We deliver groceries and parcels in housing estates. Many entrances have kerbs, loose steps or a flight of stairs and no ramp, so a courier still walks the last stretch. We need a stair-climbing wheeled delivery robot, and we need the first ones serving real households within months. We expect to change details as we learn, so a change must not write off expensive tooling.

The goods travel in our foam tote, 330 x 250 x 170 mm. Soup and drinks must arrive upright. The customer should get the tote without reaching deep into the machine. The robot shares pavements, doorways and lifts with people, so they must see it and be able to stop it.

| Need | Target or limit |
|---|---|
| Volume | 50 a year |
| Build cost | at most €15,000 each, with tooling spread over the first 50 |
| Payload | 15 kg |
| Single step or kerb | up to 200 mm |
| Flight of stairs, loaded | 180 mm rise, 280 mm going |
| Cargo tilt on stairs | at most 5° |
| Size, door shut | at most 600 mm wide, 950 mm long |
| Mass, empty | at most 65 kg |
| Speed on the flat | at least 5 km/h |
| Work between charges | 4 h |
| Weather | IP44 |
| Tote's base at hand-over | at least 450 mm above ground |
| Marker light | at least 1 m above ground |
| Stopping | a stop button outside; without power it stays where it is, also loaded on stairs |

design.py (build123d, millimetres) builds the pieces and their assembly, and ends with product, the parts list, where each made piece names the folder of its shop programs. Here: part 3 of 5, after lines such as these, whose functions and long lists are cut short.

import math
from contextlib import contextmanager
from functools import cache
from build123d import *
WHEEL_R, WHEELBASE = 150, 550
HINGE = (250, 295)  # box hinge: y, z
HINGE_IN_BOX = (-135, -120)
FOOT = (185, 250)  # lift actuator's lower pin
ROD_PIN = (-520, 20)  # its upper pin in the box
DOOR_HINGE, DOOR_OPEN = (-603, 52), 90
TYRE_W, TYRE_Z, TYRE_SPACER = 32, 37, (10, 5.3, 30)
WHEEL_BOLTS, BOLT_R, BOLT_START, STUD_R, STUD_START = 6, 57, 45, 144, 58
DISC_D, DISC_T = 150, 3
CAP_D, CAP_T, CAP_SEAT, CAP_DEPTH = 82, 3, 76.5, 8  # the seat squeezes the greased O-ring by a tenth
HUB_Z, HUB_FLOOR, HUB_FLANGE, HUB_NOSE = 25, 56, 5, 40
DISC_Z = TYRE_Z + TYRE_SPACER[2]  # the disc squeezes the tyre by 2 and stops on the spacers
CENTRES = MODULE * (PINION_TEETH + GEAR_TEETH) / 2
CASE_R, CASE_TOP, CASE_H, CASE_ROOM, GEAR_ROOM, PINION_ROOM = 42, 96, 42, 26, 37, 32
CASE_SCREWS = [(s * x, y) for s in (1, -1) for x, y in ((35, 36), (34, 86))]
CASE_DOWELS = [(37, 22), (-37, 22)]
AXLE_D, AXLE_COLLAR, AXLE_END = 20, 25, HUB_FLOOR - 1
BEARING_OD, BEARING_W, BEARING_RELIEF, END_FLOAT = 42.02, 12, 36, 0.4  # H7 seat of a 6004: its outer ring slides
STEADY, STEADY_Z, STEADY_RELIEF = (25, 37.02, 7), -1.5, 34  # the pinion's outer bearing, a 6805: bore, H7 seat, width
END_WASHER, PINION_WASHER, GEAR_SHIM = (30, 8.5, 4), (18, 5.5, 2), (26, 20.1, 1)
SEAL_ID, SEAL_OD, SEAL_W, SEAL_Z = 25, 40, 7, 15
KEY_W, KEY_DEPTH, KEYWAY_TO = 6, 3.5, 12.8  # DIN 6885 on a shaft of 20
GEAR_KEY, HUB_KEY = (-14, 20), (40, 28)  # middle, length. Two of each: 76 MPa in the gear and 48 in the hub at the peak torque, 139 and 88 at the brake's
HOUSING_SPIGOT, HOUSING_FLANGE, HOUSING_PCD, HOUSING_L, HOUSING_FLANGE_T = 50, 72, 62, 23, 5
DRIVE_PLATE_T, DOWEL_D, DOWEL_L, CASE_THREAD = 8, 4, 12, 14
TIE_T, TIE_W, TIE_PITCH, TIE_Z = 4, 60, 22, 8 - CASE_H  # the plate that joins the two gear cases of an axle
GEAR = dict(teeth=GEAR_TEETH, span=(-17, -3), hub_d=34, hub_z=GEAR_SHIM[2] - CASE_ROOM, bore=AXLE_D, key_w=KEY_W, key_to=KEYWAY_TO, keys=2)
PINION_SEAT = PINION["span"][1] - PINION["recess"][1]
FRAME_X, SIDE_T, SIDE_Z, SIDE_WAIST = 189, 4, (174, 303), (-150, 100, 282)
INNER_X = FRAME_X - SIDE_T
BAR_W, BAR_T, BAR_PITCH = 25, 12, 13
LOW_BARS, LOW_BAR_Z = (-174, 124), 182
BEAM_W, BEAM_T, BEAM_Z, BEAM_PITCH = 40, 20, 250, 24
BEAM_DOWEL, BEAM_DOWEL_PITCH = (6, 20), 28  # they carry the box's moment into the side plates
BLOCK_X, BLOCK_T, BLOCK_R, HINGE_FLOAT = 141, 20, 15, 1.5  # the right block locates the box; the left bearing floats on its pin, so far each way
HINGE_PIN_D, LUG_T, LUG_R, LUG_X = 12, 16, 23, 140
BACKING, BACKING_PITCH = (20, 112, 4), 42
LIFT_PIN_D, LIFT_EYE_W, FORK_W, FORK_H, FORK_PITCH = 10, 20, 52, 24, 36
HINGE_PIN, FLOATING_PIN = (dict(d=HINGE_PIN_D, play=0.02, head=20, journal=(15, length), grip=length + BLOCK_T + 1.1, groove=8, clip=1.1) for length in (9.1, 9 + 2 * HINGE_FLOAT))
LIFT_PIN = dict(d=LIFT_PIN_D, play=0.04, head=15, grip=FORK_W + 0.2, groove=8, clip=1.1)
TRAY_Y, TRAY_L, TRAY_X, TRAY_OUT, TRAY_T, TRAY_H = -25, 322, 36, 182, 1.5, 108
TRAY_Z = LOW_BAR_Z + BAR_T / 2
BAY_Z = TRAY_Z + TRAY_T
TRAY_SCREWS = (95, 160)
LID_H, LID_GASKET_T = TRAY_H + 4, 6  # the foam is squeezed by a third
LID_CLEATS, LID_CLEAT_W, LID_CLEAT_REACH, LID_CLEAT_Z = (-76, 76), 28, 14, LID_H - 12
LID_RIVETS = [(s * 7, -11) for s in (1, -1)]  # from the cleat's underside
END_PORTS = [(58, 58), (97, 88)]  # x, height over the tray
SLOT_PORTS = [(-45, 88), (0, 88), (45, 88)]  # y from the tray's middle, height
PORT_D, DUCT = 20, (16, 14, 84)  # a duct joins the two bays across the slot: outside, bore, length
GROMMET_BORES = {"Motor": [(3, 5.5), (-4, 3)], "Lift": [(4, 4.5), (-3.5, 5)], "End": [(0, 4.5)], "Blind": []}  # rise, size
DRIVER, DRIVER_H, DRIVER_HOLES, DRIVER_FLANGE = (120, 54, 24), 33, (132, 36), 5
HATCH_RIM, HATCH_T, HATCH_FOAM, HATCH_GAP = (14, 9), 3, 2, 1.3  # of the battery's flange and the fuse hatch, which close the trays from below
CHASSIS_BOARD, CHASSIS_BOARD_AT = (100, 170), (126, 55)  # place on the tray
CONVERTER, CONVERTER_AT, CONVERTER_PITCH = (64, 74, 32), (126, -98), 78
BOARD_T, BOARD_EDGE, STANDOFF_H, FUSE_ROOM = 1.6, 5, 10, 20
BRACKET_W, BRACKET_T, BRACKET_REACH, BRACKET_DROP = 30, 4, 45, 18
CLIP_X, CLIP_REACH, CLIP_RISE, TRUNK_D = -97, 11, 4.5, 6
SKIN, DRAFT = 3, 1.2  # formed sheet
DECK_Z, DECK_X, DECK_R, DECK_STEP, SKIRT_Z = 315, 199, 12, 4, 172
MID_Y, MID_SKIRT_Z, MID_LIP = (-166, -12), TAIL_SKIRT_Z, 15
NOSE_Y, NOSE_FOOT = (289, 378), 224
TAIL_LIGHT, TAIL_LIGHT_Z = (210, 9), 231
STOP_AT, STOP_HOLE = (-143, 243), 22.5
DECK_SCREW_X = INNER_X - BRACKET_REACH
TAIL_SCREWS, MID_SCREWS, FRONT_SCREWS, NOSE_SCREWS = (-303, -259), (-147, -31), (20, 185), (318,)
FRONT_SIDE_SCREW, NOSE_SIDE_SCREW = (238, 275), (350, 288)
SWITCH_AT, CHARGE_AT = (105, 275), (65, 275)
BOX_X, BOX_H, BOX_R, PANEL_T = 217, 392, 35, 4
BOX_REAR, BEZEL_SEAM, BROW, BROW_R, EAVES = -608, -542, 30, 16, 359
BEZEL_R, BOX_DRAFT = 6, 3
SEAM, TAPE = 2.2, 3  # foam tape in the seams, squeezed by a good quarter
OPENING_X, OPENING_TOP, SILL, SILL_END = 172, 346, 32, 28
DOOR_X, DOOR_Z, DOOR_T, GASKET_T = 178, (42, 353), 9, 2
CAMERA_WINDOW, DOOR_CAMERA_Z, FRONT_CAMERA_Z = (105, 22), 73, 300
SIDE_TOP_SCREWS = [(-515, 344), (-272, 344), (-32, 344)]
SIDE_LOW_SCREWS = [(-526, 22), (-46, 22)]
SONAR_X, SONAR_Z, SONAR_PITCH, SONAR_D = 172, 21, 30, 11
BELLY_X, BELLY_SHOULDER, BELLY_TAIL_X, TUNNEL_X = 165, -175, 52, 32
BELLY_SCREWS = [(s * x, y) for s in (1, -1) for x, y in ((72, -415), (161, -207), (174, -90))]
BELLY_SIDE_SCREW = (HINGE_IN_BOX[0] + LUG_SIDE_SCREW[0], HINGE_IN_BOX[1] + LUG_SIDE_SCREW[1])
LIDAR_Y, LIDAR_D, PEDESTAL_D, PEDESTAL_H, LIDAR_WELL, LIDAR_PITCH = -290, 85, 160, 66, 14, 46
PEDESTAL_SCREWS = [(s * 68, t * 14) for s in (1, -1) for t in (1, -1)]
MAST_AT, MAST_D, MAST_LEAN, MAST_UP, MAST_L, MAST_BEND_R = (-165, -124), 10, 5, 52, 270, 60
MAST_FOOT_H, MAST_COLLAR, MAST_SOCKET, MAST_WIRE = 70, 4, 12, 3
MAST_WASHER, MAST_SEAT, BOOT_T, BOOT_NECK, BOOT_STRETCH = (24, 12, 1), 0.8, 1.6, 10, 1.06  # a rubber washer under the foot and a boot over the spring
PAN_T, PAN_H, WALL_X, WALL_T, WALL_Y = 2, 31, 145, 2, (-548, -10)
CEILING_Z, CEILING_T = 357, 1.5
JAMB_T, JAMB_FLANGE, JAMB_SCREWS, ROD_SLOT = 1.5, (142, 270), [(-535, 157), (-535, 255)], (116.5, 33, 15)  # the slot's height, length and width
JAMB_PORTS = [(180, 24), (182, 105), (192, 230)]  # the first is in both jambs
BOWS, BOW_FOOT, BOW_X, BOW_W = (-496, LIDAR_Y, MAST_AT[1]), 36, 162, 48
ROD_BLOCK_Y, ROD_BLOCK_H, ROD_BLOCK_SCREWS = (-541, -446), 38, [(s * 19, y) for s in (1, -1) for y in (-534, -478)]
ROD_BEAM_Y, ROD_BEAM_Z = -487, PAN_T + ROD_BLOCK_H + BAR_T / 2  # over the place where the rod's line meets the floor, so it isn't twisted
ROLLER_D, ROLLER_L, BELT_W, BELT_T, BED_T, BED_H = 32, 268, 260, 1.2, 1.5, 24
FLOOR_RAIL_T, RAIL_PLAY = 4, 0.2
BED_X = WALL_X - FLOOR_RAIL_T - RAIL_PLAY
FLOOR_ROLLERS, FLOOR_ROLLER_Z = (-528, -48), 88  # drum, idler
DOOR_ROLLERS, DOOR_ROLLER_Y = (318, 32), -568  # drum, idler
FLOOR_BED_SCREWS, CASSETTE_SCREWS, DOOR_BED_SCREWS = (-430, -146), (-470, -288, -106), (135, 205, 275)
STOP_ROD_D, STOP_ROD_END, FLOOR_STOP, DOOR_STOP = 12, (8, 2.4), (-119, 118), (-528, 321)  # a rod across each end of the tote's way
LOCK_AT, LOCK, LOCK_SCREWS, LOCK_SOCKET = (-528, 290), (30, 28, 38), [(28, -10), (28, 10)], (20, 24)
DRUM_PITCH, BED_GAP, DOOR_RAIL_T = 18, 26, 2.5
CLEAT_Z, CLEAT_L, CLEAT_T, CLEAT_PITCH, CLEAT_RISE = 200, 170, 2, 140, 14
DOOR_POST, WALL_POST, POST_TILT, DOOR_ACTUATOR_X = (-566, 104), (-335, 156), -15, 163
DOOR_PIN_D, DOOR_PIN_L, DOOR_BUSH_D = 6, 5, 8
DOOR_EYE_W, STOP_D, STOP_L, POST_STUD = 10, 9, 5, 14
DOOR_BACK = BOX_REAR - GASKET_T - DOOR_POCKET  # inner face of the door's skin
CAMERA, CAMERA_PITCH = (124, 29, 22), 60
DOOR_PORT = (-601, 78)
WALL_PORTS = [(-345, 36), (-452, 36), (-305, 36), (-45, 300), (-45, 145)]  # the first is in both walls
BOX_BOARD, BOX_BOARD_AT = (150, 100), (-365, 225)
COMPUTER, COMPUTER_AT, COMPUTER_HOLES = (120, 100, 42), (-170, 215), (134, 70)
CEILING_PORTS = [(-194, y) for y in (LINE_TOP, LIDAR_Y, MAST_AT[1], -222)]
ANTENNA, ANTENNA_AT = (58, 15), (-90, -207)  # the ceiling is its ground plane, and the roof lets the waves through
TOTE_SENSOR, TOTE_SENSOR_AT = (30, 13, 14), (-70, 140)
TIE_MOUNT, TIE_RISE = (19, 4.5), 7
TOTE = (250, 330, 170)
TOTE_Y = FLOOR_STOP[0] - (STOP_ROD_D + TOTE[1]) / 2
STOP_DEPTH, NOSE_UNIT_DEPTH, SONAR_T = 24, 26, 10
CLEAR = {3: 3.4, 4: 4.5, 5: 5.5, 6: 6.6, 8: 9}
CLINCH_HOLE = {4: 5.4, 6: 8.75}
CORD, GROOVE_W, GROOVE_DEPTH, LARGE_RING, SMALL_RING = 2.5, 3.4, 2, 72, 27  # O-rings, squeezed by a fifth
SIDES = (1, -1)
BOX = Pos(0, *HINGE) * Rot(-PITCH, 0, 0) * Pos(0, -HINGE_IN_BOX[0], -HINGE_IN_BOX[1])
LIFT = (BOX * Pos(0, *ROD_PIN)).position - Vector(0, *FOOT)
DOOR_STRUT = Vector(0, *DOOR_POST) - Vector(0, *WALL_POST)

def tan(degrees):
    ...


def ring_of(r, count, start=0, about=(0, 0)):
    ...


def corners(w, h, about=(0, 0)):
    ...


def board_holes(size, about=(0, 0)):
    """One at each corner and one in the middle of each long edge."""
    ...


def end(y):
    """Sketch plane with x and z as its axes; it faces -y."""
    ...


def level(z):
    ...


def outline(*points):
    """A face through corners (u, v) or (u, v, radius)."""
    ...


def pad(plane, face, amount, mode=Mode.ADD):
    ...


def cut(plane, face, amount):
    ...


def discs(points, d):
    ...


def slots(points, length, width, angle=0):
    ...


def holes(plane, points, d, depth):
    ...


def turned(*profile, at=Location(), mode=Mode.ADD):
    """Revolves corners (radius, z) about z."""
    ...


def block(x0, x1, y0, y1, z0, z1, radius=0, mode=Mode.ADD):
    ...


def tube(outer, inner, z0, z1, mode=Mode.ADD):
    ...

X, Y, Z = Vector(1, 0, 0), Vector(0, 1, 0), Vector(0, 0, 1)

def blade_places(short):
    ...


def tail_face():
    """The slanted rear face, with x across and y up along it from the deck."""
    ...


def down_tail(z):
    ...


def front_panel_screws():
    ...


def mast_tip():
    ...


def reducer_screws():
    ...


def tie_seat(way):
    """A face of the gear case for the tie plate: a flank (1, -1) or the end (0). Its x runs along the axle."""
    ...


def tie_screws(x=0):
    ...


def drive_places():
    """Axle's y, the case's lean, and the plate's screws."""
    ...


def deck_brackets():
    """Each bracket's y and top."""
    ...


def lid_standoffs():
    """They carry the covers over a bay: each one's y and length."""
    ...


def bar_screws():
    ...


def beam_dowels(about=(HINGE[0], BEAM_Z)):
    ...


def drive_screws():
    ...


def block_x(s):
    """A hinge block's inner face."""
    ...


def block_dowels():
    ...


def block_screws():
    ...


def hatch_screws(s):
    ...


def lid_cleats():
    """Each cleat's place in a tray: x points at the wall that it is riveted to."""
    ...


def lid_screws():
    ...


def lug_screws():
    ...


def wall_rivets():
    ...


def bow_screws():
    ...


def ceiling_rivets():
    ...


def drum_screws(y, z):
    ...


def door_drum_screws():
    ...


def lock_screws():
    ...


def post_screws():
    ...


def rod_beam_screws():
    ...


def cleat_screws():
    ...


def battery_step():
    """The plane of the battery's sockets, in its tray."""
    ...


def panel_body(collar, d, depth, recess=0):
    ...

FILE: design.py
def make_charge_socket():
    return panel_body(20, 16, NOSE_UNIT_DEPTH, 10)


def make_tote():
    w, d, h = TOTE
    with BuildPart() as tote:
        block(-w / 2, w / 2, -d / 2, d / 2, 0, h, 10)
        block(18 - w / 2, w / 2 - 18, 18 - d / 2, d / 2 - 18, 18, h, 6, Mode.SUBTRACT)
        block(9 - w / 2, w / 2 - 9, 9 - d / 2, d / 2 - 9, h - 8, h, 6, Mode.SUBTRACT)
    return tote.part


# ---- Standard parts
def hexagon(across):
    with BuildSketch(mode=Mode.PRIVATE) as face:
        RegularPolygon(across / 2, 6, major_radius=False)
    return face.sketch


def make_button_screw(d, length):  # ISO 7380
    head, high, key = {3: (5.7, 1.65, 2), 4: (7.6, 2.2, 2.5), 5: (9.5, 2.75, 3), 6: (10.5, 3.3, 4), 8: (14, 4.4, 5)}[d]
    with BuildPart() as screw:
        turned((0, -length), (0.4 * d, -length), (d / 2, 0.1 * d - length), (d / 2, 0), (head / 2, 0), (head / 2, 0.2 * high), (0.38 * head, 0.65 * high), (0.22 * head, high), (0, high))
        cut(level(high), hexagon(key), -0.6 * high)
    return screw.part


def make_cap_screw(d, length):  # ISO 4762
    head, key = {4: (7, 3), 5: (8.5, 4), 6: (10, 5), 8: (13, 6)}[d]
    with BuildPart() as screw:
        turned((0, -length), (0.4 * d, -length), (d / 2, 0.1 * d - length), (d / 2, 0), (head / 2, 0), (head / 2, 0.9 * d), (head / 2 - 0.1 * d, d), (0, d))
        cut(level(d), hexagon(key), -0.55 * d)
    return screw.part


def make_flush_screw(length):  # ISO 10642, M4
    with BuildPart() as screw:
        turned((0, -length), (1.6, -length), (2, 0.4 - length), (2, -2.5), (4.5, 0), (0, 0))
        cut(level(0), hexagon(2.5), -1.5)
    return screw.part


def make_nut(d, across, high, collar=0):
    with BuildPart() as nut:
        pad(level(0), hexagon(across), high)
        if collar:
            tube(across - 0.5, 0, high, collar)
        holes(level(high + collar), [(0, 0)], d, high + collar)
    return nut.part


def make_clinch_nut(d):
    body, high = {4: (7.9, 2), 6: (11, 4)}[d]
    with BuildPart() as nut:
        turned((d / 2, -0.9), (CLINCH_HOLE[d] / 2, -0.9), (CLINCH_HOLE[d] / 2, 0), (body / 2, 0), (body / 2, high), (d / 2, high))
    return nut.part


def make_rivet(grip):
    """A watertight, closed-end blind rivet of 4, as set."""
    with BuildPart() as rivet:
        turned((0, -1), (1, -1), (1, 1.3), (2.5, 1.1), (4, 0.3), (4, 0), (2, 0), (2, -grip), (2.8, -grip), (2.8, -grip - 1.5), (1.8, -grip - 3), (0, -grip - 3))
    return rivet.part


def make_ring(outer, inner, high):
    with BuildPart() as ring:
        tube(outer, inner, min(high, 0), max(high, 0))
    return ring.part


def make_door_bush():
    with BuildPart() as bush:
        turned((DOOR_PIN_D / 2 + 0.01, -3), (DOOR_BUSH_D / 2 + 0.02, -3), (DOOR_BUSH_D / 2 + 0.02, 0), (6, 0), (6, 1), (DOOR_PIN_D / 2 + 0.01, 1))
    return bush.part


def make_shoulder_screw():
    r, top = DOOR_PIN_D / 2 - 0.02, DOOR_PIN_L + 3
    with BuildPart() as screw:
        turned((0, -9), (1.6, -9), (2, -8.6), (2, 0), (r, 0), (r, DOOR_PIN_L), (5, DOOR_PIN_L), (5, top, 0.5), (0, top))
        cut(level(top), hexagon(3), -2)
    return screw.part


def make_dowel(d, length):
    with BuildPart() as dowel:
        Cylinder(d / 2 + 0.005, length, align=(Align.CENTER, Align.CENTER, Align.MIN))
        chamfer(dowel.edges().filter_by(GeomType.CIRCLE), 0.4)
    return dowel.part


def make_key(length):  # DIN 6885 A
    with BuildPart() as key:
        pad(level(0), slots([(0, 0)], length, KEY_W), KEY_W)
    return key.part


def make_e_clip(groove, outer, thick):  # DIN 6799
    with BuildPart() as clip:
        tube(outer, groove, 0, thick)
        cut(level(0), outline((0, -0.42 * groove), (outer / 2, -0.46 * groove), (outer / 2, 0.46 * groove), (0, 0.42 * groove)), thick)
    return clip.part


def make_shaft_seal():
    r, lip = SEAL_OD / 2, SEAL_ID / 2
    with BuildPart() as seal:
        turned((r, 0), (r, SEAL_W), (lip, SEAL_W), (lip, 6), (lip + 1, 4.5), (lip, 2.2), (lip + 1, 1), (lip + 2.8, 1), (lip + 2.8, 5.2), (r - 1.8, 5.2), (r - 1.8, 0))
    return seal.part


def make_o_ring(bore):
    with BuildPart() as ring:
        Torus((bore + CORD) / 2, CORD / 2)
    return ring.part


def make_grommet(panel):
    with BuildPart() as grommet:
        turned((7.5, 2, 1), (12.5, 2, 1), (12.5, 0), (PORT_D / 2, 0), (PORT_D / 2, -panel), (11.2, -panel), (10, -panel - 2), (7.5, -panel - 2, 1))
    return grommet.part


def make_split_grommet(kind):  # slit to each bore, to be laid round the cables; the slits close in the hole and aren't drawn
    t = TRAY_T
    with BuildPart() as grommet:
        turned((0, 3), (12.5, 3, 1), (12.5, 0), (PORT_D / 2, 0), (PORT_D / 2, -t), (11.2, -t), (9.5, -t - 3), (0, -t - 3))
        for rise, d in GROMMET_BORES[kind]:
            holes(level(3), [(rise, 0)], d, t + 6)
    return grommet.part


def make_gland():
    with BuildPart() as gland:
        pad(level(0), hexagon(15), 3.5)
        turned((0, -8), (6, -8), (6, 5.5), (8.4, 5.5), (8.4, 17), (6, 22), (0, 22))
        holes(level(22), [(0, 0)], TRUNK_D, 30)
    return gland.part


def make_tie_mount():
    """Self-adhesive; the bundle lies along x on its bridge."""
    half, high = TIE_MOUNT[0] / 2, TIE_MOUNT[1]
    with BuildPart() as mount:
        block(-half, half, -half, half, 0, 1.5, 2)
        block(-4.5, 4.5, -2.5, 2.5, 0, high)
        block(-2.2, 2.2, -2.5, 2.5, 1.5, high - 1.2, mode=Mode.SUBTRACT)
    return mount.part


def make_p_clip():
    """Its screw is at the origin, and the cable runs along y."""
    with BuildPart() as clip:
        pad(end(6), discs([(-CLIP_REACH, CLIP_RISE)], 2 * CLIP_RISE), 12)
        block(-CLIP_REACH, 6, -6, 6, 0, 1.5)
        cut(end(6), discs([(-CLIP_REACH, CLIP_RISE)], TRUNK_D), 12)
        holes(level(1.5), [(0, 0)], CLEAR[4], 1.5)
    return clip.part


# ---- Where each copy goes, in the order of assembly
# Every screw without a lock nut has a nylon locking patch
PLACES, BODIES, JOINS, ORDER = {}, {"chassis": []}, [], []
BENCH = [ORDER]


def facing(point, way, x_dir=None):
    return Plane(point, x_dir=x_dir, z_dir=way).location


def fit(piece, body, frame, *places, way=None, travel=60, join=None, along=False, **how):
    """Puts copies at places in a frame. Each comes along its own z unless a way is given; along adds them to the step before."""
    names, steps = [], {}
    for place in places or [Location()]:
        PLACES.setdefault(piece, []).append(frame * place)
        names.append(f"{piece}-{len(PLACES[piece])}")
        steps.setdefault(tuple(heading(frame, way or Plane(place).z_dir)), []).append(names[-1])
    BODIES.setdefault(body, []).extend(names)
    JOINS.extend([name, *join] for name in names if join)
    if along:
        BENCH[-1][-1]["put"] += names
    else:
        BENCH[-1].extend({"put": put, **(how or {"from": list(come), "travel": travel})} for come, put in steps.items())
    return names[-1]


def heading(frame, way):
    return [round(v, 5) + 0 for v in (frame * Pos(Vector(way).normalized())).position - frame.position]


def spot(frame, *point):
    return [round(v, 3) for v in (frame * Pos(*point)).position]


@contextmanager
def bench(name, frame, way, travel):
    """What is fitted inside is built aside, and then put in as one."""
    BENCH.append([])
    yield
    steps = BENCH.pop()
    BENCH[-1] += [{"group": name, "steps": steps}, {"put": ["@" + name], "from": heading(frame, way), "travel": travel}]


def on_side(x, points, s):
    return [facing((x, y, z), s * X) for y, z in points]


def on_end(y, points, s):
    return [facing((x, y, z), s * Y) for x, z in points]


def on_level(z, points, s=1):
    return [facing((x, y, z), s * Z) for x, y in points]


def clinch(sheet, body, frame, places, d=4):
    fit(f"Clinch nut M{d}", body, frame, *places, travel=6, join=(sheet, "press"))


def bearing(size, frame, place, outer, inner):
    """outer, inner: the body and the seat of each ring."""
    for ring, (body, seat) in (("outer", outer), ("inner", inner)):
        fit(f"Bearing {size} {ring}", body, frame, place, travel=70, join=seat and (seat, "press"), along=ring == "inner")


ROBOT = Location()
CORNERS = [(f"{which} {hand}", s, *place) for which, place in zip(("rear", "front"), drive_places()) for hand, s in (("right", 1), ("left", -1))]
HANDS = (("right", 1), ("left", -1))


def drive_frame(s, y, lean):
    return facing((s * FRAME_X, y, WHEEL_R), s * X, s * Y) * Rot(0, 0, s * lean)


def motor_frame(s, y, lean):
    """Turned so that the motor's leads point up and toward the bay."""
    return drive_frame(s, y, lean) * Pos(0, CENTRES, -CASE_H) * Rot(0, 0, 90 - 45 * s)


def tray_frame(s):
    return Pos(0, TRAY_Y, TRAY_Z) * Rot(0, 0, 90 - 90 * s)


def driver_frame(s):
    return tray_frame(s) * facing((TRAY_X + TRAY_T, 0, DRIVER_H), X, Y)


def lock_frame(s):
    return BOX * facing((s * (WALL_X + WALL_T), *LOCK_AT), s * X, Y)


def lift_stroke(pitch):
    pin_at = Pos(0, *HINGE) * Rot(-pitch, 0, 0) * Pos(0, ROD_PIN[0] - HINGE_IN_BOX[0], ROD_PIN[1] - HINGE_IN_BOX[1])
    return round((pin_at.position - Vector(0, *FOOT)).length - LIFT.length, 2)


def door_stroke():
    post_at = Pos(0, *DOOR_HINGE) * Rot(DOOR_OPEN, 0, 0) * Pos(0, DOOR_POST[0] - DOOR_HINGE[0], DOOR_POST[1] - DOOR_HINGE[1])
    return round((post_at.position - Vector(0, *WALL_POST)).length - DOOR_STRUT.length, 2)


LIFT_FRAME = facing((0, *FOOT), LIFT, X)
DOOR_STRUT_FRAME = BOX * facing((DOOR_ACTUATOR_X, *WALL_POST), DOOR_STRUT, X)
CHASSIS_BOARD_FRAME = tray_frame(-1) * Pos(*CHASSIS_BOARD_AT, FUSE_ROOM) * Rot(0, 0, 180)
CONVERTER_FRAME = tray_frame(-1) * Pos(*CONVERTER_AT, TRAY_T)
BATTERY_FRAME = tray_frame(1) * battery_step().location

STOP_FRAME = tail_face().location * Pos(STOP_AT[0], down_tail(STOP_AT[1]))
TAIL_LIGHT_FRAME = tail_face().location * Pos(0, down_tail(TAIL_LIGHT_Z))
BOX_BOARD_FRAME = BOX * facing((-WALL_X - STANDOFF_H, *BOX_BOARD_AT), -X, -Y)
COMPUTER_FRAME = BOX * facing((-WALL_X - WALL_T, *COMPUTER_AT), -X, -Y)
DOOR_CAMERA_FRAME = BOX * facing((0, DOOR_BACK, DOOR_CAMERA_Z), Y, -X)
FRONT_CAMERA_FRAME = BOX * facing((0, -PANEL_T, FRONT_CAMERA_Z), -Y, -X)
MAST_FOOT_FRAME = BOX * Pos(*MAST_AT, BOX_H + MAST_SEAT)
MAST_FRAME = MAST_FOOT_FRAME * Pos(0, 0, MAST_FOOT_H - MAST_SOCKET)
ANTENNA_FRAME = BOX * Pos(*ANTENNA_AT, CEILING_Z)
TOTE_SENSOR_FRAME = BOX * facing((TOTE_SENSOR_AT[0], -PANEL_T, TOTE_SENSOR_AT[1]), -Y, -X)

OUTER_X = WALL_X + WALL_T
TIES = {  # the piece that each tie mount sticks on, and its place
    "tail": ("Tail cover-1", facing((-105, -255, DECK_Z - SKIN), -Z, Y)),
    "nose": ("Nose cover-1", facing((66, 303, DECK_Z - SKIN), -Z, -Y)),
    "beam": ("Hinge beam-1", facing((66, HINGE[0] - 8, BEAM_Z + BEAM_T / 2), Z, -Y)),
    "lift": ("Bay tray left-1", facing((TRAY_T - TRAY_OUT, 20, 283), X, -Y)),
    "bay": ("Bay tray left-1", facing((TRAY_T - TRAY_OUT, -58, 283), X, Y)),
    **{name: ("Wall left-1", BOX * facing((-OUTER_X, y, 115), -X, way)) for name, y, way in (("trunk", -305, Z), ("right", -345, -Z), ("left", -387, -Z), ("belt", -435, Z))},
    "hinge": ("Wall left-1", BOX * facing((-OUTER_X, -495, 140), -X, Y)),
    "across": ("Floor pan-1", BOX * facing((0, WALL_PORTS[0][0], PAN_T), Z, X)),
    "fork": ("Wall right-1", BOX * facing((OUTER_X, WALL_PORTS[0][0], 90), X, Z)),
    "lock": ("Wall right-1", BOX * facing((OUTER_X, -430, 245), X, Z)),
    **{f"{which} {hand}": ("Floor pan-1", BOX * facing((s * 190, y, PAN_T), Z, way)) for hand, s in HANDS for which, y, way in (("rear", -490, -Y), ("front", -140, Y))},
    "door": ("Door skin-1", BOX * facing((-118, DOOR_BACK, DOOR_PORT[1] - 2), Y, -X)),
    "drum": ("Door skin-1", BOX * facing((-100, DOOR_BACK, 240), Y, -Z)),
    "beacon": ("Ceiling-1", BOX * facing((-195, -175, CEILING_Z - CEILING_T), -Z, -Y)),
}
TIE_MOUNTS = {}


def tie_mounts(body, *hosts):
    for name, (host, place) in TIES.items():
        if host in hosts:
            TIE_MOUNTS[name] = fit("Tie mount", body, place, travel=20, join=(host, "glue"))


def build_frame():
    beam = fit("Hinge beam", "chassis", ROBOT, Pos(0, HINGE[0], BEAM_Z))
    fit("Beam dowel", "chassis", ROBOT, *[p for s in SIDES for p in on_side(s * (FRAME_X + 0.5 - BEAM_DOWEL[1]), beam_dowels(), s)], join=(beam, "press"))
    tie_mounts("chassis", beam)
    fit("Dowel", "chassis", Pos(0, HINGE[0], 0), *on_level(BEAM_Z + BEAM_T / 2 - 7.5, block_dowels()), join=(beam, "press"))
    fit("Hinge block", "chassis", ROBOT, *[facing((block_x(s), *HINGE), -s * X, -s * Y) for s in SIDES], way=Z)
    fit("Cap screw M6x30", "chassis", Pos(0, HINGE[0], 0), *on_level(BEAM_Z - BEAM_T / 2, block_screws(), -1))
    fit("Foot fork", "chassis", ROBOT, Pos(0, *FOOT), way=-Y)
    fit("Cap screw M8x55", "chassis", ROBOT, *on_end(HINGE[0] + BEAM_W / 2, [(s * FORK_PITCH / 2, BEAM_Z) for s in SIDES], 1), travel=70)
    clip_at = Pos(CLIP_X + CLIP_REACH, HINGE[0] - BEAM_W / 2, BEAM_Z + BRACKET_DROP)
    bracket(clip_at * Rot(0, 0, 90), 1)
    fit("Screw M4x12", "chassis", ROBOT, *on_end(HINGE[0] - BEAM_W / 2 - BRACKET_T, [(CLIP_X + CLIP_REACH, BEAM_Z)], -1))
    fit("P-clip", "chassis", clip_at, Pos(0, -BRACKET_REACH))
    fit("Screw M4x8", "chassis", clip_at, Pos(0, -BRACKET_REACH, 1.5))
    fit("Lift actuator case", "lift case", LIFT_FRAME, travel=80)
    fit("Lift actuator motor", "lift case", LIFT_FRAME, along=True)
    fit("Lift actuator rod", "lift rod", LIFT_FRAME, Pos(0, 0, LIFT.length), along=True)
    pin("Lift pin", LIFT_PIN, "chassis", facing((-FORK_W / 2, *FOOT), X, Y))
    for k, s in enumerate(SIDES):
        with bench(f"side {k + 1}", ROBOT, s * X, 80):
            plate = fit("Side plate", "chassis", ROBOT, Pos(INNER_X if s > 0 else -FRAME_X, 0, 0))
            clinch(plate, "chassis", ROBOT, on_side(s * INNER_X, drive_screws(), -s), 6)
            clinch(plate, "chassis", ROBOT, on_side(s * INNER_X, [FRONT_SIDE_SCREW, NOSE_SIDE_SCREW], -s))
        fit("Screw M8x20", "chassis", ROBOT, *on_side(s * FRAME_X, [(HINGE[0], BEAM_Z)], s))


def bracket(frame, nuts=2):
    with bench(f"bracket {len(PLACES.get('Deck bracket', [])) + 1}", frame, Z, 60):
        name = fit("Deck bracket", "chassis", frame)
        clinch(name, "chassis", frame, [facing((-BRACKET_REACH, 0, -BRACKET_T), -Z), facing((-BRACKET_T, 0, -BRACKET_DROP), -X)][:nuts])


def pin(piece, size, body, frame, *onward):
    """A headed pin and its E-clip, which comes from the frame's -x."""
    name = fit(piece, body, frame, path=[[v * (size["grip"] + 15) for v in heading(frame, -Z)], *onward])
    fit(f"E-clip {size['groove']}", body, frame, Pos(0, 0, size["grip"]), way=-X, travel=20, join=(name, "snap"))
    return name


def build_bay(hand, s):
    frame, t = tray_frame(s), TRAY_T
    with bench(f"{hand} bay", ROBOT, Z, 160):
        tray = fit(f"Bay tray {hand}", "chassis", frame)
        clinch(tray, "chassis", frame, on_level(t, hatch_screws(s)))
        inside = corners(TRAY_OUT - TRAY_X - 2 * t, TRAY_L - 2 * t, ((TRAY_OUT + TRAY_X) / 2, 0))
        fit("Corner bead", "chassis", frame, *[Pos(*p, t) * Rot(0, 0, turn) for p, turn in zip(inside, (180, 90, 270, 0))], travel=120, join=(tray, "glue"))
        fit("Thin grommet", "chassis", ROBOT, *[slot_port(s, k) for k in range(len(SLOT_PORTS))], travel=20, join=(tray, "snap"))
        fit("Motor driver", "chassis", driver_frame(s), travel=40)
        fit("Screw M4x8", "chassis", driver_frame(s), *on_level(-t, corners(*DRIVER_HOLES), -1), travel=30)
        if s < 0:
            feet = [(e * CONVERTER_PITCH / 2, 0) for e in SIDES]
            clinch(tray, "chassis", CONVERTER_FRAME, on_level(-t, feet, -1))
            standoffs(CHASSIS_BOARD, FUSE_ROOM, "chassis", CHASSIS_BOARD_FRAME, tray)
            board("Chassis board", CHASSIS_BOARD, "chassis", CHASSIS_BOARD_FRAME, travel=130)
            fit("Converter", "chassis", CONVERTER_FRAME, travel=130)
            fit("Screw M4x8", "chassis", CONVERTER_FRAME, *on_level(3, feet))
            tie_mounts("chassis", tray)
        for k, place in enumerate(lid_cleats(), 1):
            with bench(f"{hand} lid cleat {k}", frame, Z, 40):
                cleat = fit("Lid cleat", "chassis", frame, place)
                fit("Standoff M4x12", "chassis", frame * place, Pos(-LID_CLEAT_REACH, 0), way=-Z, travel=30, join=(cleat, "press"))
            fit("Rivet 3.5", "chassis", frame * place, *on_side(t, LID_RIVETS, 1), travel=20)
    fit("Screw M4x10", "chassis", ROBOT, *on_level(BAY_Z, [(s * x, y) for x in TRAY_SCREWS for y in LOW_BARS]))


def close_bays():
    for k in range(len(SLOT_PORTS)):
        duct = fit("Cable duct", "chassis", slot_port(-1, k), Pos(0, 0, TRAY_X - DUCT[2] / 2), travel=DUCT[2] + 5)
        JOINS.extend([duct, f"Thin grommet-{k + first}", "press"] for first in (1, 1 + len(SLOT_PORTS)))
    for piece, gasket, s in (("Battery", "Battery gasket", 1), ("Fuse hatch", "Hatch gasket", -1)):
        with bench(piece.lower(), ROBOT, -Z, 110):
            fit(gasket, "chassis", tray_frame(s), travel=110, join=(fit(piece, "chassis", tray_frame(s)), "glue"))
        fit("Flush screw M4x8", "chassis", tray_frame(s), *on_level(0.1 - HATCH_GAP - HATCH_T, hatch_screws(s), -1), travel=30)


def standoffs(size, height, body, frame, sheet):
    fit(f"Standoff M3x{height}", body, frame, *on_level(-height, board_holes(size)), way=-Z, travel=30, join=(sheet, "press"))


def board(piece, size, body, frame, **how):
    fit(piece, body, frame, **how)
    fit("Screw M3x10", body, frame, *on_level(BOARD_T, board_holes(size)), travel=30)


def keys(piece, body, frame, middle):
    fit(piece, body, frame, *[facing((s * (AXLE_D / 2 - KEY_DEPTH), 0, middle), s * X, Z) for s in SIDES], travel=20)


def build_drive(name, s, y, lean, screws):
    """Each bearing is pressed on by its inner ring on the bench, and then slides into its seat."""
    frame, motor = drive_frame(s, y, lean), motor_frame(s, y, lean)
    keyed, wheel, pinion, rotor = frame * Rot(0, 0, 90), name + " wheel", name + " pinion", name + " rotor"
    with bench(name + " drive", frame, Z, 200):
        case = fit("Gear case", "chassis", frame)
        fit("Dowel", "chassis", frame, *on_level(-7.5, CASE_DOWELS), join=(case, "press"))
        fit("Reducer housing", "chassis", frame, Pos(0, CENTRES, -CASE_H), way=-Z)
        fit("Reducer output", pinion, keyed, Pos(CENTRES, 0, -CASE_H), along=True)
        fit("Brake lever", "chassis", frame, Pos(0, CENTRES, -CASE_H), along=True)
        for piece in ("Motor housing", "Motor stator", "Brake body", "Brake plate", "Encoder cap"):
            fit(piece, "chassis", motor, along=True)
        for piece in ("Motor rotor", "Brake disc", "Encoder disc"):
            fit(piece, rotor, motor, along=True)
        fit("Cap screw M5x20", "chassis", frame, *on_level(-CASE_ROOM - 6, reducer_screws()))
        with bench(pinion, frame, Z, 60):
            journal = fit("Pinion", pinion, keyed, Pos(CENTRES, 0))
            bearing(6805, frame, Pos(0, CENTRES, STEADY_Z), ("chassis", None), (pinion, journal))
        fit("Pinion washer", pinion, keyed, Pos(CENTRES, 0, PINION_SEAT))
        fit("Screw M5x12", pinion, keyed, Pos(CENTRES, 0, PINION_SEAT + PINION_WASHER[2]))
        with bench(name + " axle", frame, Z, 60):
            axle = fit("Axle", wheel, keyed)
            keys("Gear key", wheel, keyed, GEAR_KEY[0])
            fit("Axle gear", wheel, keyed, way=-Z, join=(axle, "press"))
            fit("Gear shim", wheel, frame, facing((0, 0, GEAR["hub_z"]), -Z))
            for place in (facing((0, 0, -CASE_ROOM), -Z), Location()):
                bearing(6004, frame, place, ("chassis", None), (wheel, axle))
        flat = facing((FRAME_X if s > 0 else -FRAME_X - DRIVE_PLATE_T, y, WHEEL_R), X, Y)
        fit(name.replace(" ", " drive plate ").capitalize(), "chassis", ROBOT, flat, way=s * X, travel=70)
        fit("Screw M5x20", "chassis", frame, *on_level(DRIVE_PLATE_T, CASE_SCREWS))
        with bench(name + " housing", frame, Z, 70):
            housing = fit("Bearing housing", "chassis", frame)
            fit("Shaft seal", "chassis", frame, Pos(0, 0, SEAL_Z), join=(housing, "press"))
        fit("Cap screw M4x12", "chassis", frame, *on_level(DRIVE_PLATE_T + HOUSING_FLANGE_T, ring_of(HOUSING_PCD / 2, 4)))
        fit("Seal sleeve", wheel, frame, Pos(0, 0, BEARING_W))
    fit("Screw M6x20", "chassis", ROBOT, *on_side(s * (FRAME_X + DRIVE_PLATE_T), [(y + u, WHEEL_R + v) for u, v in screws], s))


def build_cross_members():
    for (y, lean, _), way in zip(drive_places(), (-1, 0)):
        frame, x = drive_frame(1, y, lean) * tie_seat(way).location * Pos(-FRAME_X - TIE_Z, 0), FRAME_X + TIE_Z
        fit("Tie plate", "chassis", frame)
        fit("Screw M6x14", "chassis", frame, *on_level(TIE_T, tie_screws(x) + tie_screws(-x)))
    fit("Cross bar", "chassis", ROBOT, *[Pos(0, y, LOW_BAR_Z) for y in LOW_BARS], way=-Z)
    for s in SIDES:
        fit("Screw M5x16", "chassis", ROBOT, *on_side(s * FRAME_X, bar_screws(), s))


def build_wheel(name, s, y, lean, _):
    frame, wheel = drive_frame(s, y, lean) * Rot(0, 0, 90), name + " wheel"
    bolts = ring_of(BOLT_R, WHEEL_BOLTS, BOLT_START)
    turn_over = Pos(0, 0, TYRE_Z) if s > 0 else Pos(0, 0, TYRE_Z + TYRE_W) * Rot(0, 0, 2 * BOLT_START) * Rot(180, 0, 0)  # the spokes sweep alike on both sides
    studs = ring_of(STUD_R, WHEEL_BOLTS, STUD_START if s > 0 else 2 * BOLT_START - STUD_START)
    keys("Hub key", wheel, frame, HUB_KEY[0])
    with bench(wheel, frame, Z, 60):
        hub = fit("Hub", wheel, frame)
        with bench(name + " tyre", frame, Z, 60):
            tyre = f"Tyre-{len(PLACES.get('Tyre', [])) + 1}"
            for piece, short in (("Spoke blade", False), ("Short blade", True)):
                fit(piece, wheel, frame * turn_over, *blade_places(short), along=short, join=(tyre, "overmould"))
            fit("Tyre", wheel, frame, turn_over, way=Z)
        fit("Tyre spacer", wheel, frame, *on_level(TYRE_Z, bolts), join=(tyre, "press"))
        fit("Centre disc", wheel, frame, Pos(0, 0, DISC_Z))
        fit("Screw M5x45", wheel, frame, *on_level(DISC_Z + DISC_T, bolts))
        fit("Lock nut M5", wheel, frame, *on_level(TYRE_Z - HUB_FLANGE, bolts, -1))
        fit("Screw M4x40", wheel, frame, *on_level(TYRE_Z + TYRE_W, studs))
        fit("Lock nut M4", wheel, frame, *on_level(TYRE_Z, studs, -1))
    fit("End washer", wheel, frame, Pos(0, 0, HUB_FLOOR))
    fit("Cap screw M8x20", wheel, frame, Pos(0, 0, HUB_FLOOR + END_WASHER[2]))
    with bench(name + " cap", frame, Z, 60):
        cap = fit("Hub cap", wheel, frame, Pos(0, 0, DISC_Z + DISC_T))
        JOINS.append([fit("Large O-ring", wheel, frame, Pos(0, 0, DISC_Z - CAP_DEPTH + 2 + GROOVE_W / 2), way=-Z, travel=20, join=(cap, "snap")), hub, "press"])


def build_nose():
    for s in SIDES:
        for y, z in deck_brackets():
            bracket(Pos(s * INNER_X, y, z) * Rot(0, 0, 90 - 90 * s))
        fit("Screw M4x12", "chassis", ROBOT, *on_side(s * FRAME_X, [(y, z - BRACKET_DROP) for y, z in deck_brackets()], s))
    with bench("nose", ROBOT, Y, 110):
        tie_mounts("chassis", fit("Nose cover", "chassis", ROBOT))
        for piece, at in (("Main switch", SWITCH_AT), ("Charge socket", CHARGE_AT)):
            fit(piece, "chassis", ROBOT, *on_end(NOSE_Y[1], [at], 1))
            fit("Panel nut M16", "chassis", ROBOT, *on_end(NOSE_Y[1] - SKIN, [at], -1))


def end_port(s, way, k):
    """The frame of a port in a bay's end wall: z points into the bay and x up."""
    x, h = END_PORTS[k]
    return facing((s * x, TRAY_Y + way * (TRAY_L / 2 - TRAY_T), TRAY_Z + h), -way * Y, Z)


def slot_port(s, k):
    y, h = SLOT_PORTS[k]
    return facing((s * TRAY_X, TRAY_Y + y, TRAY_Z + h), -s * X, Z)


def build_deck():
    with bench("tail", ROBOT, Z, 200):
        tail = fit("Tail cover", "chassis", ROBOT)
        tie_mounts("chassis", tail)
        fit("Tail light", "chassis", TAIL_LIGHT_FRAME, way=-Z, join=(tail, "glue"))
        fit("Stop button body", "chassis", STOP_FRAME)
        fit("Stop button head", "chassis", STOP_FRAME, along=True)
        fit("Panel nut M22", "chassis", STOP_FRAME, facing((0, 0, -SKIN), -Z))
    ORDER[-1] = {"put": ["@tail"], "path": [[0, -2.7, 3], [0, 0, 95], [0, -16, 18], [0, -220, 0]]}
    fit("Screw M4x10", "chassis", ROBOT, *on_level(DECK_Z, [(s * DECK_SCREW_X, y) for s in SIDES for y in TAIL_SCREWS + NOSE_SCREWS]))
    for hand, s in HANDS:
        ports = [("Motor", end_port(s, way, 0)) for way in SIDES]
        for kind, place in ports + [("End", end_port(s, s, 1)), ("Blind" if s > 0 else "Lift", end_port(s, -s, 1))]:
            fit(f"{kind} grommet", "chassis", ROBOT, place, travel=8, join=(f"Bay tray {hand}-1", "snap"))
        with bench(f"{hand} lid", ROBOT, Z, 20):
            lid = fit(f"Bay lid {hand}", "chassis", tray_frame(1))
            for y, length in lid_standoffs():
                fit(f"Standoff M4x{length}", "chassis", ROBOT, Pos(s * DECK_SCREW_X, y, TRAY_Z + LID_H), way=-Z, travel=20, join=(lid, "press"))
            fit("Bay gasket", "chassis", tray_frame(s), Pos(0, 0, LID_H - LID_GASKET_T), way=-Z, travel=30, join=(lid, "glue"))
        ORDER[-1] = {"put": [f"@{hand} lid"], "path": [[0, 0, 7], [0, 30, 0], [0, 0, 40]]}  # out from under the tail cover
        fit("Screw M4x8", "chassis", tray_frame(s), *on_level(LID_H + TRAY_T, lid_screws()), travel=30)
    for s, place in zip(SIDES, (Location(), Pos(0, sum(MID_Y)) * Rot(0, 0, 180))):
        fit("Middle cover", "chassis", ROBOT, place, path=[[0, 8, 0], [0, 0, 20], [s * 190, 0, 0]])
    fit("Screw M4x10", "chassis", ROBOT, *on_level(DECK_Z - DECK_STEP, [(s * DECK_SCREW_X, y) for s in SIDES for y in MID_SCREWS]))
    for hand, s in HANDS:
        fit("Rubber spacer 6", "chassis", ROBOT, *on_side(s * FRAME_X, [NOSE_SIDE_SCREW], s), way=-Z, travel=30)  # takes up the formed wall's slope
        fit("Screw M4x16", "chassis", ROBOT, *on_side(s * (DECK_X - (NOSE_SIDE_SCREW[0] - NOSE_Y[0] - 3) * tan(DRAFT)), [NOSE_SIDE_SCREW], s), travel=20)
        fit("Cover spacer", "chassis", ROBOT, *on_side(s * FRAME_X, [FRONT_SIDE_SCREW], s))
        fit(f"Front cover {hand}", "chassis", ROBOT, way=s * X, travel=180)
        fit("Screw M4x16", "chassis", ROBOT, *on_side(s * DECK_X, [FRONT_SIDE_SCREW], s))
    fit("Screw M4x10", "chassis", ROBOT, *on_level(DECK_Z, [(s * DECK_SCREW_X, y) for s in SIDES for y in FRONT_SCREWS]))


def build_box_frame():
    pan = fit("Floor pan", "box", BOX)
    for s in SIDES:
        clinch(pan, "box", BOX, on_side(s * (BOX_X - PANEL_T - PAN_T), SIDE_LOW_SCREWS, -s))
    clinch(pan, "box", BOX, on_end(BOX_REAR + SKIN + PAN_T, front_panel_screws()[:2], 1) + on_end(-PANEL_T - PAN_T, front_panel_screws()[:2], -1) + on_level(PAN_T, BELLY_SCREWS))
    tie_mounts("box", pan)
    fit("Cable gland", "box", BOX, Pos(CLIP_X, HINGE_IN_BOX[0], PAN_T))  # its dome is tightened from inside, before the floor belt goes in
    fit("Thin nut M12", "box", BOX, facing((CLIP_X, HINGE_IN_BOX[0], 0), -Z))
    fit("Rod block", "box", BOX)
    fit("Screw M5x12", "box", BOX, *on_level(0, ROD_BLOCK_SCREWS, -1))
    for hand, s in HANDS:
        with bench(f"{hand} wall", BOX, Z, 100):
            wall = fit(f"Wall {hand}", "box", BOX)
            fit("Grommet", "box", BOX, *on_side(s * OUTER_X, WALL_PORTS[:1] if s > 0 else WALL_PORTS, s), travel=20, join=(wall, "snap"))
            tie_mounts("box", wall)
            fit("Door bush", "box", BOX, *on_side(s * WALL_X, [DOOR_HINGE], -s), travel=20, join=(wall, "press"))
            clinch(wall, "box", BOX, on_side(s * WALL_X, lock_screws() + JAMB_SCREWS, -s))
            if s > 0:
                fit("Backing plate", "box", BOX, Pos(WALL_X, *WALL_POST) * Rot(POST_TILT, 0, 0) * facing((0, 0, 0), -X, Z))
                fit("Wall post", "box", BOX, *on_side(OUTER_X, [WALL_POST], 1))
                fit("Screw M6x14", "box", BOX, *on_side(OUTER_X, post_screws(), 1))
                fit("Lock nut M6", "box", BOX, *on_side(WALL_X - BACKING[2], [WALL_POST, *post_screws()], -1))
            else:
                clinch(wall, "box", COMPUTER_FRAME, on_level(-WALL_T, corners(*COMPUTER_HOLES), -1))
                standoffs(BOX_BOARD, STANDOFF_H, "box", BOX_BOARD_FRAME, wall)
    fit("Rivet 4", "box", BOX, *on_level(0, wall_rivets(), -1))
    fit("Rod beam", "box", BOX, Pos(0, ROD_BEAM_Y, ROD_BEAM_Z), way=Z - 2 * Y, travel=150)
    fit("Cap screw M6x25", "box", BOX, *on_level(ROD_BEAM_Z + BAR_T / 2, [(s * FORK_PITCH / 2, ROD_BEAM_Y) for s in SIDES]))
    fit("Screw M5x12", "box", BOX, *[p for s in SIDES for p in on_side(s * OUTER_X, rod_beam_screws(), s)])
    for hand, s in HANDS:
        with bench(f"{hand} lug", BOX, -Z, 40):
            lug = fit(f"Hinge lug {hand}", "box", BOX, facing((s * (LUG_X - LUG_T / 2), *HINGE_IN_BOX), X, Y))
            bearing(6002, BOX, facing((s * (LUG_X - 9), *HINGE_IN_BOX), s * X), ("box", lug), ("chassis", None))
    fit("Backing plate", "box", BOX, *[Pos(*p, PAN_T + WALL_T) for p in lug_screws()[1::3]], travel=30)
    fit("Screw M6x20", "box", BOX, *on_level(PAN_T + WALL_T + BACKING[2], lug_screws()))
    fit("Rubber spacer 21", "box", BOX, *[p for s in SIDES for p in on_side(s * LUG_X, [BELLY_SIDE_SCREW], s)])
    fit("Belly", "box", BOX, way=-Z, travel=160)
    fit("Screw M4x8", "box", BOX, *on_level(-SKIN, BELLY_SCREWS, -1))
    fit("Screw M4x35", "box", BOX, *[p for s in SIDES for p in on_side(s * (BELLY_X + (BELLY_SIDE_SCREW[1] + 3.5) * tan(BOX_DRAFT)), [BELLY_SIDE_SCREW], s)])


def build_rollers(name, body, drum, idler):
    """drum, idler: their places in the box."""
    fit("Drum motor core", body, BOX, drum, way=Plane(drum).x_dir * -1)
    fit("Drum motor shell", name + " drum", BOX, drum, along=True)
    with bench(name + " idler", BOX, Plane(idler).x_dir, 40):
        roller = fit("Idler tube", name + " idler", BOX, idler)
        axle = fit("Idler axle", body, BOX, idler, travel=300)
        for s in SIDES:
            bearing(6001, BOX * idler, facing((0, 0, s * (ROLLER_L / 2 - 8)), s * Z), (name + " idler", roller), (body, axle))


def build_floor_belt():
    """A cassette: the endless belt slides on before the second rail, and the whole goes in and out at the box's front."""
    (drum, idler), z, outer = FLOOR_ROLLERS, FLOOR_ROLLER_Z, BED_X + FLOOR_RAIL_T
    flush = lambda s, points: fit("Flush screw M4x10", "box", BOX, *on_side(s * (outer - 0.1), points, s), travel=30)
    with bench("floor cassette", BOX, Y, 560):
        bed = fit("Floor bed", "box", BOX, Pos(0, 0, z))
        for s in SIDES:
            clinch(bed, "box", BOX, on_side(s * (BED_X - BED_T), [(y, z) for y in FLOOR_BED_SCREWS + CASSETTE_SCREWS], -s))
        fit("Floor rail", "box", BOX, Pos(-BED_X, drum + idler) * Rot(0, 0, 180), way=-X)
        flush(-1, [(y, z) for y in FLOOR_BED_SCREWS])
        build_rollers("floor", "box", facing((0, drum, z), X, Y), facing((0, idler, z), X, Y))
        fit("Floor belt", "box", BOX, Pos(0, (drum + idler) / 2, z), way=X, travel=290)
        fit("Stop rod", "box", BOX, facing((0, *FLOOR_STOP), X), travel=300)
        fit("Floor rail", "box", BOX, Pos(BED_X, 0), way=X)
        flush(1, [(y, z) for y in FLOOR_BED_SCREWS])
        for s in SIDES:
            flush(s, drum_screws(drum, z))
            fit("Screw M5x16", "box", BOX, *on_side(s * outer, [(idler, z)], s), travel=30)
    for s in SIDES:
        fit("Screw M4x12", "box", BOX, *on_side(s * OUTER_X, [(y, z) for y in CASSETTE_SCREWS], s), travel=30)


def camera(frame, body, panel):
    fit("Camera pane", body, frame, Pos(0, 0, -SKIN - 0.5), join=(panel, "glue"))
    with bench(f"{body} camera", frame, Z, 60):
        fit("Depth camera", body, frame)
        fit("Camera strap", body, frame, join=(panel, "glue"))
        fit("Screw M4x6", body, frame, *on_level(CAMERA[2] + CEILING_T, [(s * CAMERA_PITCH / 2, 0) for s in SIDES]))


def build_door():
    (drum, idler), y, outer = DOOR_ROLLERS, DOOR_ROLLER_Y, BED_X + DOOR_RAIL_T
    upright, screws = facing((0, y, 0), Y, -X), [(y, z) for z in DOOR_BED_SCREWS]
    with bench("door frame", BOX, Vector(0, -1, 1), 150):
        bed = fit("Door bed", "door", BOX, upright)
        for s in SIDES:
            clinch(bed, "door", BOX, on_side(s * (BED_X - BED_T), screws, -s))
        fit("Door tie bar", "door", BOX, facing((0, *DOOR_POST), X), way=-Y)  # takes the door post's moment
        fit("Door rail", "door", BOX, Pos(-outer, 0), way=-X)
        fit("Screw M4x8", "door", BOX, *on_side(-outer, screws, -1))
        build_rollers("door", "door", facing((0, y, drum), X, -Z), facing((0, y, idler), X, -Z))
        fit("Door belt", "door", BOX, upright * Pos(0, (drum + idler) / 2), way=X, travel=290)
        fit("Stop rod", "door", BOX, facing((0, *DOOR_STOP), X), travel=300)
        fit("Door rail", "door", BOX, Pos(BED_X, 0), way=X)
        fit("Screw M4x8", "door", BOX, *on_side(outer, screws, 1))
        fit("Door post", "door", BOX, *on_side(outer, [DOOR_POST], 1))
        fit("Screw M5x12", "door", BOX, *on_side(-outer, [DOOR_POST], -1))
        for hand, s in HANDS:
            with bench(f"{hand} cleat", BOX, -Y, 40):
                cleat = fit("Door cleat", "door", BOX, facing((s * BED_X, DOOR_BACK, CLEAT_Z), Y, s * X))
                clinch(cleat, "door", BOX, on_side(s * (BED_X - CLEAT_T), cleat_screws(), -s))
            fit("Screw M4x8", "door", BOX, *on_side(s * outer, door_drum_screws() + cleat_screws(), s))
    for s in SIDES:
        fit("Shoulder screw", "door", BOX, *on_side(s * outer, [DOOR_HINGE], s), travel=30)
        fit("Lock nut M4", "door", BOX, *on_side(s * BED_X, [DOOR_HINGE], -s), travel=20)
        fit("Stop sleeve", "door", BOX, *on_side(s * outer, [(y, idler)], s), travel=30)
        fit("Screw M5x20", "door", BOX, *on_side(s * (outer + STOP_L), [(y, idler)], s), travel=30)
    fit("Door actuator case", "door case", DOOR_STRUT_FRAME, way=X, travel=30)
    fit("Door actuator rod", "door rod", DOOR_STRUT_FRAME, Pos(0, 0, DOOR_STRUT.length), along=True)
    for post, body, at in (("Wall post-1", "box", WALL_POST), ("Door post-1", "door", DOOR_POST)):
        fit("E-clip 5", body, BOX * facing((DOOR_ACTUATOR_X + DOOR_EYE_W / 2 + 0.4, *at), X, -Z), way=-X, travel=20, join=(post, "snap"))


def build_jambs():
    for hand, s in HANDS:
        with bench(f"{hand} jamb", BOX, s * X, 80):
            part, ports = fit(f"Jamb {hand}", "box", BOX), JAMB_PORTS[:1] if s > 0 else JAMB_PORTS
            fit("Thin grommet", "box", BOX, *on_end(WALL_Y[0], [(s * x, z) for x, z in ports], -1), travel=20, join=(part, "snap"))
        fit("Screw M4x8", "box", BOX, *on_side(s * (OUTER_X + JAMB_T), JAMB_SCREWS, s))


def build_ceiling():
    t = CEILING_T
    with bench("ceiling", BOX, Z, 60):
        ceiling = fit("Ceiling", "box", BOX)
        clinch(ceiling, "box", BOX, [p for s in SIDES for p in on_side(s * (BOX_X - PANEL_T - t), SIDE_TOP_SCREWS, -s)] + on_end(-PANEL_T - t, front_panel_screws()[2:], -1))
        tie_mounts("box", ceiling)
        fit("Thin grommet", "box", BOX, *on_level(CEILING_Z, CEILING_PORTS), travel=20, join=(ceiling, "snap"))
        fit("Antenna", "box", ANTENNA_FRAME, join=(ceiling, "glue"))
    fit("Rivet 3.5", "box", BOX, *on_level(CEILING_Z, ceiling_rivets()))


def build_roof():
    t = CEILING_T
    with bench("roof", BOX, Z, 60):
        roof = fit("Roof", "box", BOX)
        for y in BOWS:
            with bench(f"bow {BOWS.index(y) + 1}", BOX, -Z, 60):
                frame = BOX * Pos(0, y, CEILING_Z)
                clinch(fit("Roof bow", "box", frame, join=(roof, "glue")), "box", frame, on_level(t, corners(2 * BOW_X, 2 * BOW_FOOT)))
        frame, floor = BOX * Pos(0, LIDAR_Y, BOX_H), PEDESTAL_H - LIDAR_WELL
        with bench("lidar", BOX, Z, 40):
            pedestal = fit("Lidar pedestal", "box", frame)
            fit("Insert M4", "box", frame, *on_level(0, PEDESTAL_SCREWS, -1), join=(pedestal, "press"))  # knurled and set hot
            fit("Small O-ring", "box", frame, Pos(0, 0, GROOVE_DEPTH / 2), way=-Z)
            fit("Large O-ring", "box", frame, Pos(0, 0, floor - GROOVE_DEPTH / 2))
            for piece in ("Lidar base", "Lidar window", "Lidar cap"):
                fit(piece, "box", frame, Pos(0, 0, floor), along=piece != "Lidar base")
            fit("Screw M3x10", "box", frame, *on_level(floor - 4, corners(LIDAR_PITCH, LIDAR_PITCH), -1))
        fit("Screw M4x12", "box", frame, *on_level(-SKIN - t, PEDESTAL_SCREWS, -1))
        fit("Mast washer", "box", BOX, Pos(*MAST_AT, BOX_H))
        foot = fit("Mast foot", "box", MAST_FOOT_FRAME)
        fit("Thin nut M12", "box", BOX, *on_level(BOX_H - SKIN - t, [MAST_AT], -1))
        spring = fit("Mast spring", "box", MAST_FOOT_FRAME, Pos(0, 0, MAST_COLLAR), join=(foot, "press"))
        fit("Mast boot", "box", MAST_FOOT_FRAME, travel=80, join=(foot, "press"))
        mast = fit("Mast", "box", MAST_FRAME, join=(spring, "press"))
        fit("Beacon", "box", MAST_FRAME, mast_tip(), join=(mast, "glue"))
        fit("Roof light line", "box", BOX, join=(roof, "glue"))
    for s in SIDES:  # each is brought in at the open side, on an upright driver
        screws = on_level(CEILING_Z - t - WALL_T, [p for p in bow_screws() if s * p[0] > 0], -1)
        fit("Screw M4x8", "box", BOX, *screws, path=[[30 * v for v in heading(BOX, -Z)], [s * 90, 0, 0]])


def fill_side_cavities():
    """After the roof, whose screws are driven from there."""
    board("Box board", BOX_BOARD, "box", BOX_BOARD_FRAME)
    fit("Computer", "box", COMPUTER_FRAME)
    fit("Screw M4x8", "box", COMPUTER_FRAME, *on_level(3, corners(*COMPUTER_HOLES)))
    for hand, s in HANDS:
        fit("Door lock", "box", lock_frame(s), travel=80)
        fit("Lock bolt", f"{hand} bolt", lock_frame(s), along=True)
        fit("Screw M4x8", "box", lock_frame(s), *on_level(3, LOCK_SCREWS))

def build_box_skin():
    rear, sonars = end(BOX_REAR).location, [(s * SONAR_X, SONAR_Z) for s in SIDES]
    with bench("bezel", BOX, -Y, 100):
        bezel = fit("Bezel", "box", BOX, join=("Ceiling-1", "glue"))
        fit("Sonar", "box", BOX, *[facing((x, BOX_REAR + SKIN, z), Y, X) for x, z in sonars], join=(bezel, "glue"), travel=80)
        for piece in ("Red LED strip", "Light band", "Door gasket"):
            fit(piece, "box", BOX, rear, join=(bezel, "glue"))
        fit("Bezel seal", "box", BOX, way=Y, join=(bezel, "glue"))
    fit("Screw M4x8", "box", BOX, *on_end(BOX_REAR, front_panel_screws()[:2], -1))
    with bench("door skin", BOX, -Y, 60):
        skin = fit("Door skin", "door", BOX, end(BOX_REAR - GASKET_T).location)
        JOINS.extend([skin, f"Door cleat-{k}", "glue"] for k in (1, 2))
        fit("Sill seal", "door", BOX, Pos(0, BOX_REAR), way=-Z, join=(skin, "glue"))
        fit("Sill seal end", "door", BOX, *[Pos(s * (OUTER_X + 1 + SILL_END / 2), BOX_REAR) for s in SIDES], way=-Z, join=(skin, "glue"))
        tie_mounts("door", skin)
        camera(DOOR_CAMERA_FRAME, "door", skin)
    with bench("front", BOX, Y, 80):
        front = fit("Front panel", "box", BOX)
        fit("Sonar", "box", BOX, *[facing((x, -PANEL_T, z), -Y, X) for x, z in sonars], join=(front, "glue"))
        fit("Front seal", "box", BOX, join=(front, "glue"))
        fit("Tote sensor", "box", TOTE_SENSOR_FRAME, join=(front, "glue"))
        camera(FRONT_CAMERA_FRAME, "box", front)
    fit("Screw M4x10", "box", BOX, *on_end(0, front_panel_screws(), 1))


def build_side_panels():
    for hand, s in HANDS:
        with bench(f"{hand} panel", BOX, s * X, 60):
            panel = fit(f"Side panel {hand}", "box", BOX)
            fit(f"Light line {hand}", "box", BOX, way=s * X, join=(panel, "glue"))
            fit("Eaves seal", "box", BOX, Pos(s * (BOX_X - PANEL_T / 2), 0, EAVES - SEAM), join=(panel, "glue"))
        fit("Screw M4x10", "box", BOX, *on_side(s * BOX_X, SIDE_TOP_SCREWS + SIDE_LOW_SCREWS, s))


def build_robot():
    build_frame()
    for corner in CORNERS:
        build_drive(*corner)
    build_cross_members()
    for hand in HANDS:
        build_bay(*hand)
    close_bays()
    build_nose()
    build_deck()
    with bench("box frame", BOX, Z, 220):
        build_box_frame()
    for piece, size, s in (("Hinge pin", HINGE_PIN, 1), ("Floating pin", FLOATING_PIN, -1)):
        x = block_x(s) + s * (LUG_X - BLOCK_X - size["journal"][1])
        pin(piece, size, "chassis", facing((x, *HINGE), s * X, -Y), [0, 34, 0], [0, 0, -200])
    pin("Lift pin", LIFT_PIN, "box", BOX * facing((-FORK_W / 2, *ROD_PIN), X, -Z))
    build_floor_belt()
    build_door()
    build_jambs()
    fit("Tote", "tote", BOX, Pos(0, TOTE_Y, FLOOR_ROLLER_Z + ROLLER_D / 2 + BELT_T), travel=280)
    build_ceiling()
    build_box_skin()
    build_roof()
    fill_side_cavities()
    build_side_panels()
    for corner in CORNERS:
        build_wheel(*corner)


# ---- Wiring
# 48 V, battery, 26 A, behind the 35 A fuse in the pack: "Battery". Through relays K3 and K1 and a 15 A fuse to each two-channel driver: "Right power", "Left power".
# A driver takes 9.8 A with both motors at their rating and limits its supply to 12 A; that gives the peak torque up to 0.4 m/s.
# 24 V, converter, 12 A: "Converter". 5 A of it to the box board, the computer, the lidar and the lights: "Trunk", "Computer".
# 24 V through relay K2, 10 A: the wheel brakes, the lift actuator, the door actuator, the locks and both belts.
# 5 V, 0.5 A, regulator on the box board: the four range sensors and the tote sensor, "Left side", "Right side". 3.3 V, 0.5 A: a regulator on each board.
# Wheel motors, 4.9 A and 11.5 A peak, and their brakes, 0.8 A to open and then 0.4 A: a channel of the driver on their side, "... motor"; Hall sensors and encoders: "... feedback".
# Drivers, brake supply and CAN: "Right bus", "Left bus". Lift actuator, 4.2 A, and its potentiometer: bridge on the chassis board, "Lift".
# Door actuator with its potentiometer, and drum motors, under 1 A each: three current-sensing bridges on the box board, "Right side", "Floor belt", "Door".
# Locks, 0.25 A each, and their switches: the box board, "Right side", "Left lock".
# Cameras: the computer's USB ports, "Door", "Front camera". Lidar: its PoE port, "Lidar". LTE and GNSS: its SMA sockets, "... antenna".
# Stop button: one contact in the coil of K1, one in those of K2 and K3, "Tail"; every drive loses its supply and the brakes close.
# Main switch and charging socket: the battery's protection board, "Nose". Both of the battery's leads have a loop, so that it is lowered before they are unplugged.
TRUNK_NETS = ("BOX24", "MOTOR24", "CANH", "GND", "GND", "CANL")
DRIVER_NETS = ("CANH", "CANL", "BRAKE24", "GND")
LIFT_NETS = ("LIFT_A", "+3V3", "POT", "GND", "LIFT_B")
CONVERTER_NETS = ("+24V", "GND", "CONV", "GND")
COMPUTER_NETS = ("PC24", "GND", "CANH", "CANL")
DOOR_NETS = ("DOOR_A", "+3V3", "DOOR_POT", "GND", "DOOR_B")
TOTE_NETS = ("TOTE", "GND", "+5V")
FREE_LENGTHS = {
    "Rear right motor": [95, 48], "Rear right feedback": [105, 42], "Rear left motor": [95, 48], "Rear left feedback": [105, 42],
    "Front right motor": [95, 90], "Front right feedback": [105, 85], "Front left motor": [95, 90], "Front left feedback": [105, 85],
    "Right power": [230], "Right bus": [240], "Left power": [90], "Left bus": [160], "Battery": [400], "Converter": [115],
    "Lift": [95, 150, 85, 110], "Tail": [100, 80, 85, 115], "Nose": [78, 80, 120, 200, 70], "Right side": [210, 110, 255, 130, 95, 255, 225, 90, 185, 220, 105],
    "Left side": [175, 110, 310, 130, 90, 250, 280], "Trunk": [105, 220, 52, 210, 335, 105], "Computer": [150], "Floor belt": [235, 90],
    "Door": [100, 185, 195, 105, 38, 400], "Front camera": [220], "Lidar": [400], "Red band": [195], "Roof line": [160], "Beacon": [515, 190],
    "Left lock": [140], "LTE antenna": [200], "GNSS antenna": [200],
}


def side_nets(hand):
    return [net for where in "RF" for net in ("+5V", f"TRIG_{hand}", f"ECHO_{hand}{where}", "GND")] + ["LIGHT24", "LINES"]


def lock_nets(hand):
    return "GND", f"BOLT_{hand}", "LOCK", "MOTOR24"


def port(on, by, frame, at, out, row, **more):
    return {"on": on, "by": by, "at": spot(frame, *at), "out": heading(frame, out), "row": heading(frame, row), **more}


def header(board_name, ref, **more):
    return {"board": f"{board_name} board-1", "ref": ref, **more}


def box_header(ref, **more):
    return header("Box", ref, after="Computer-1", **more)
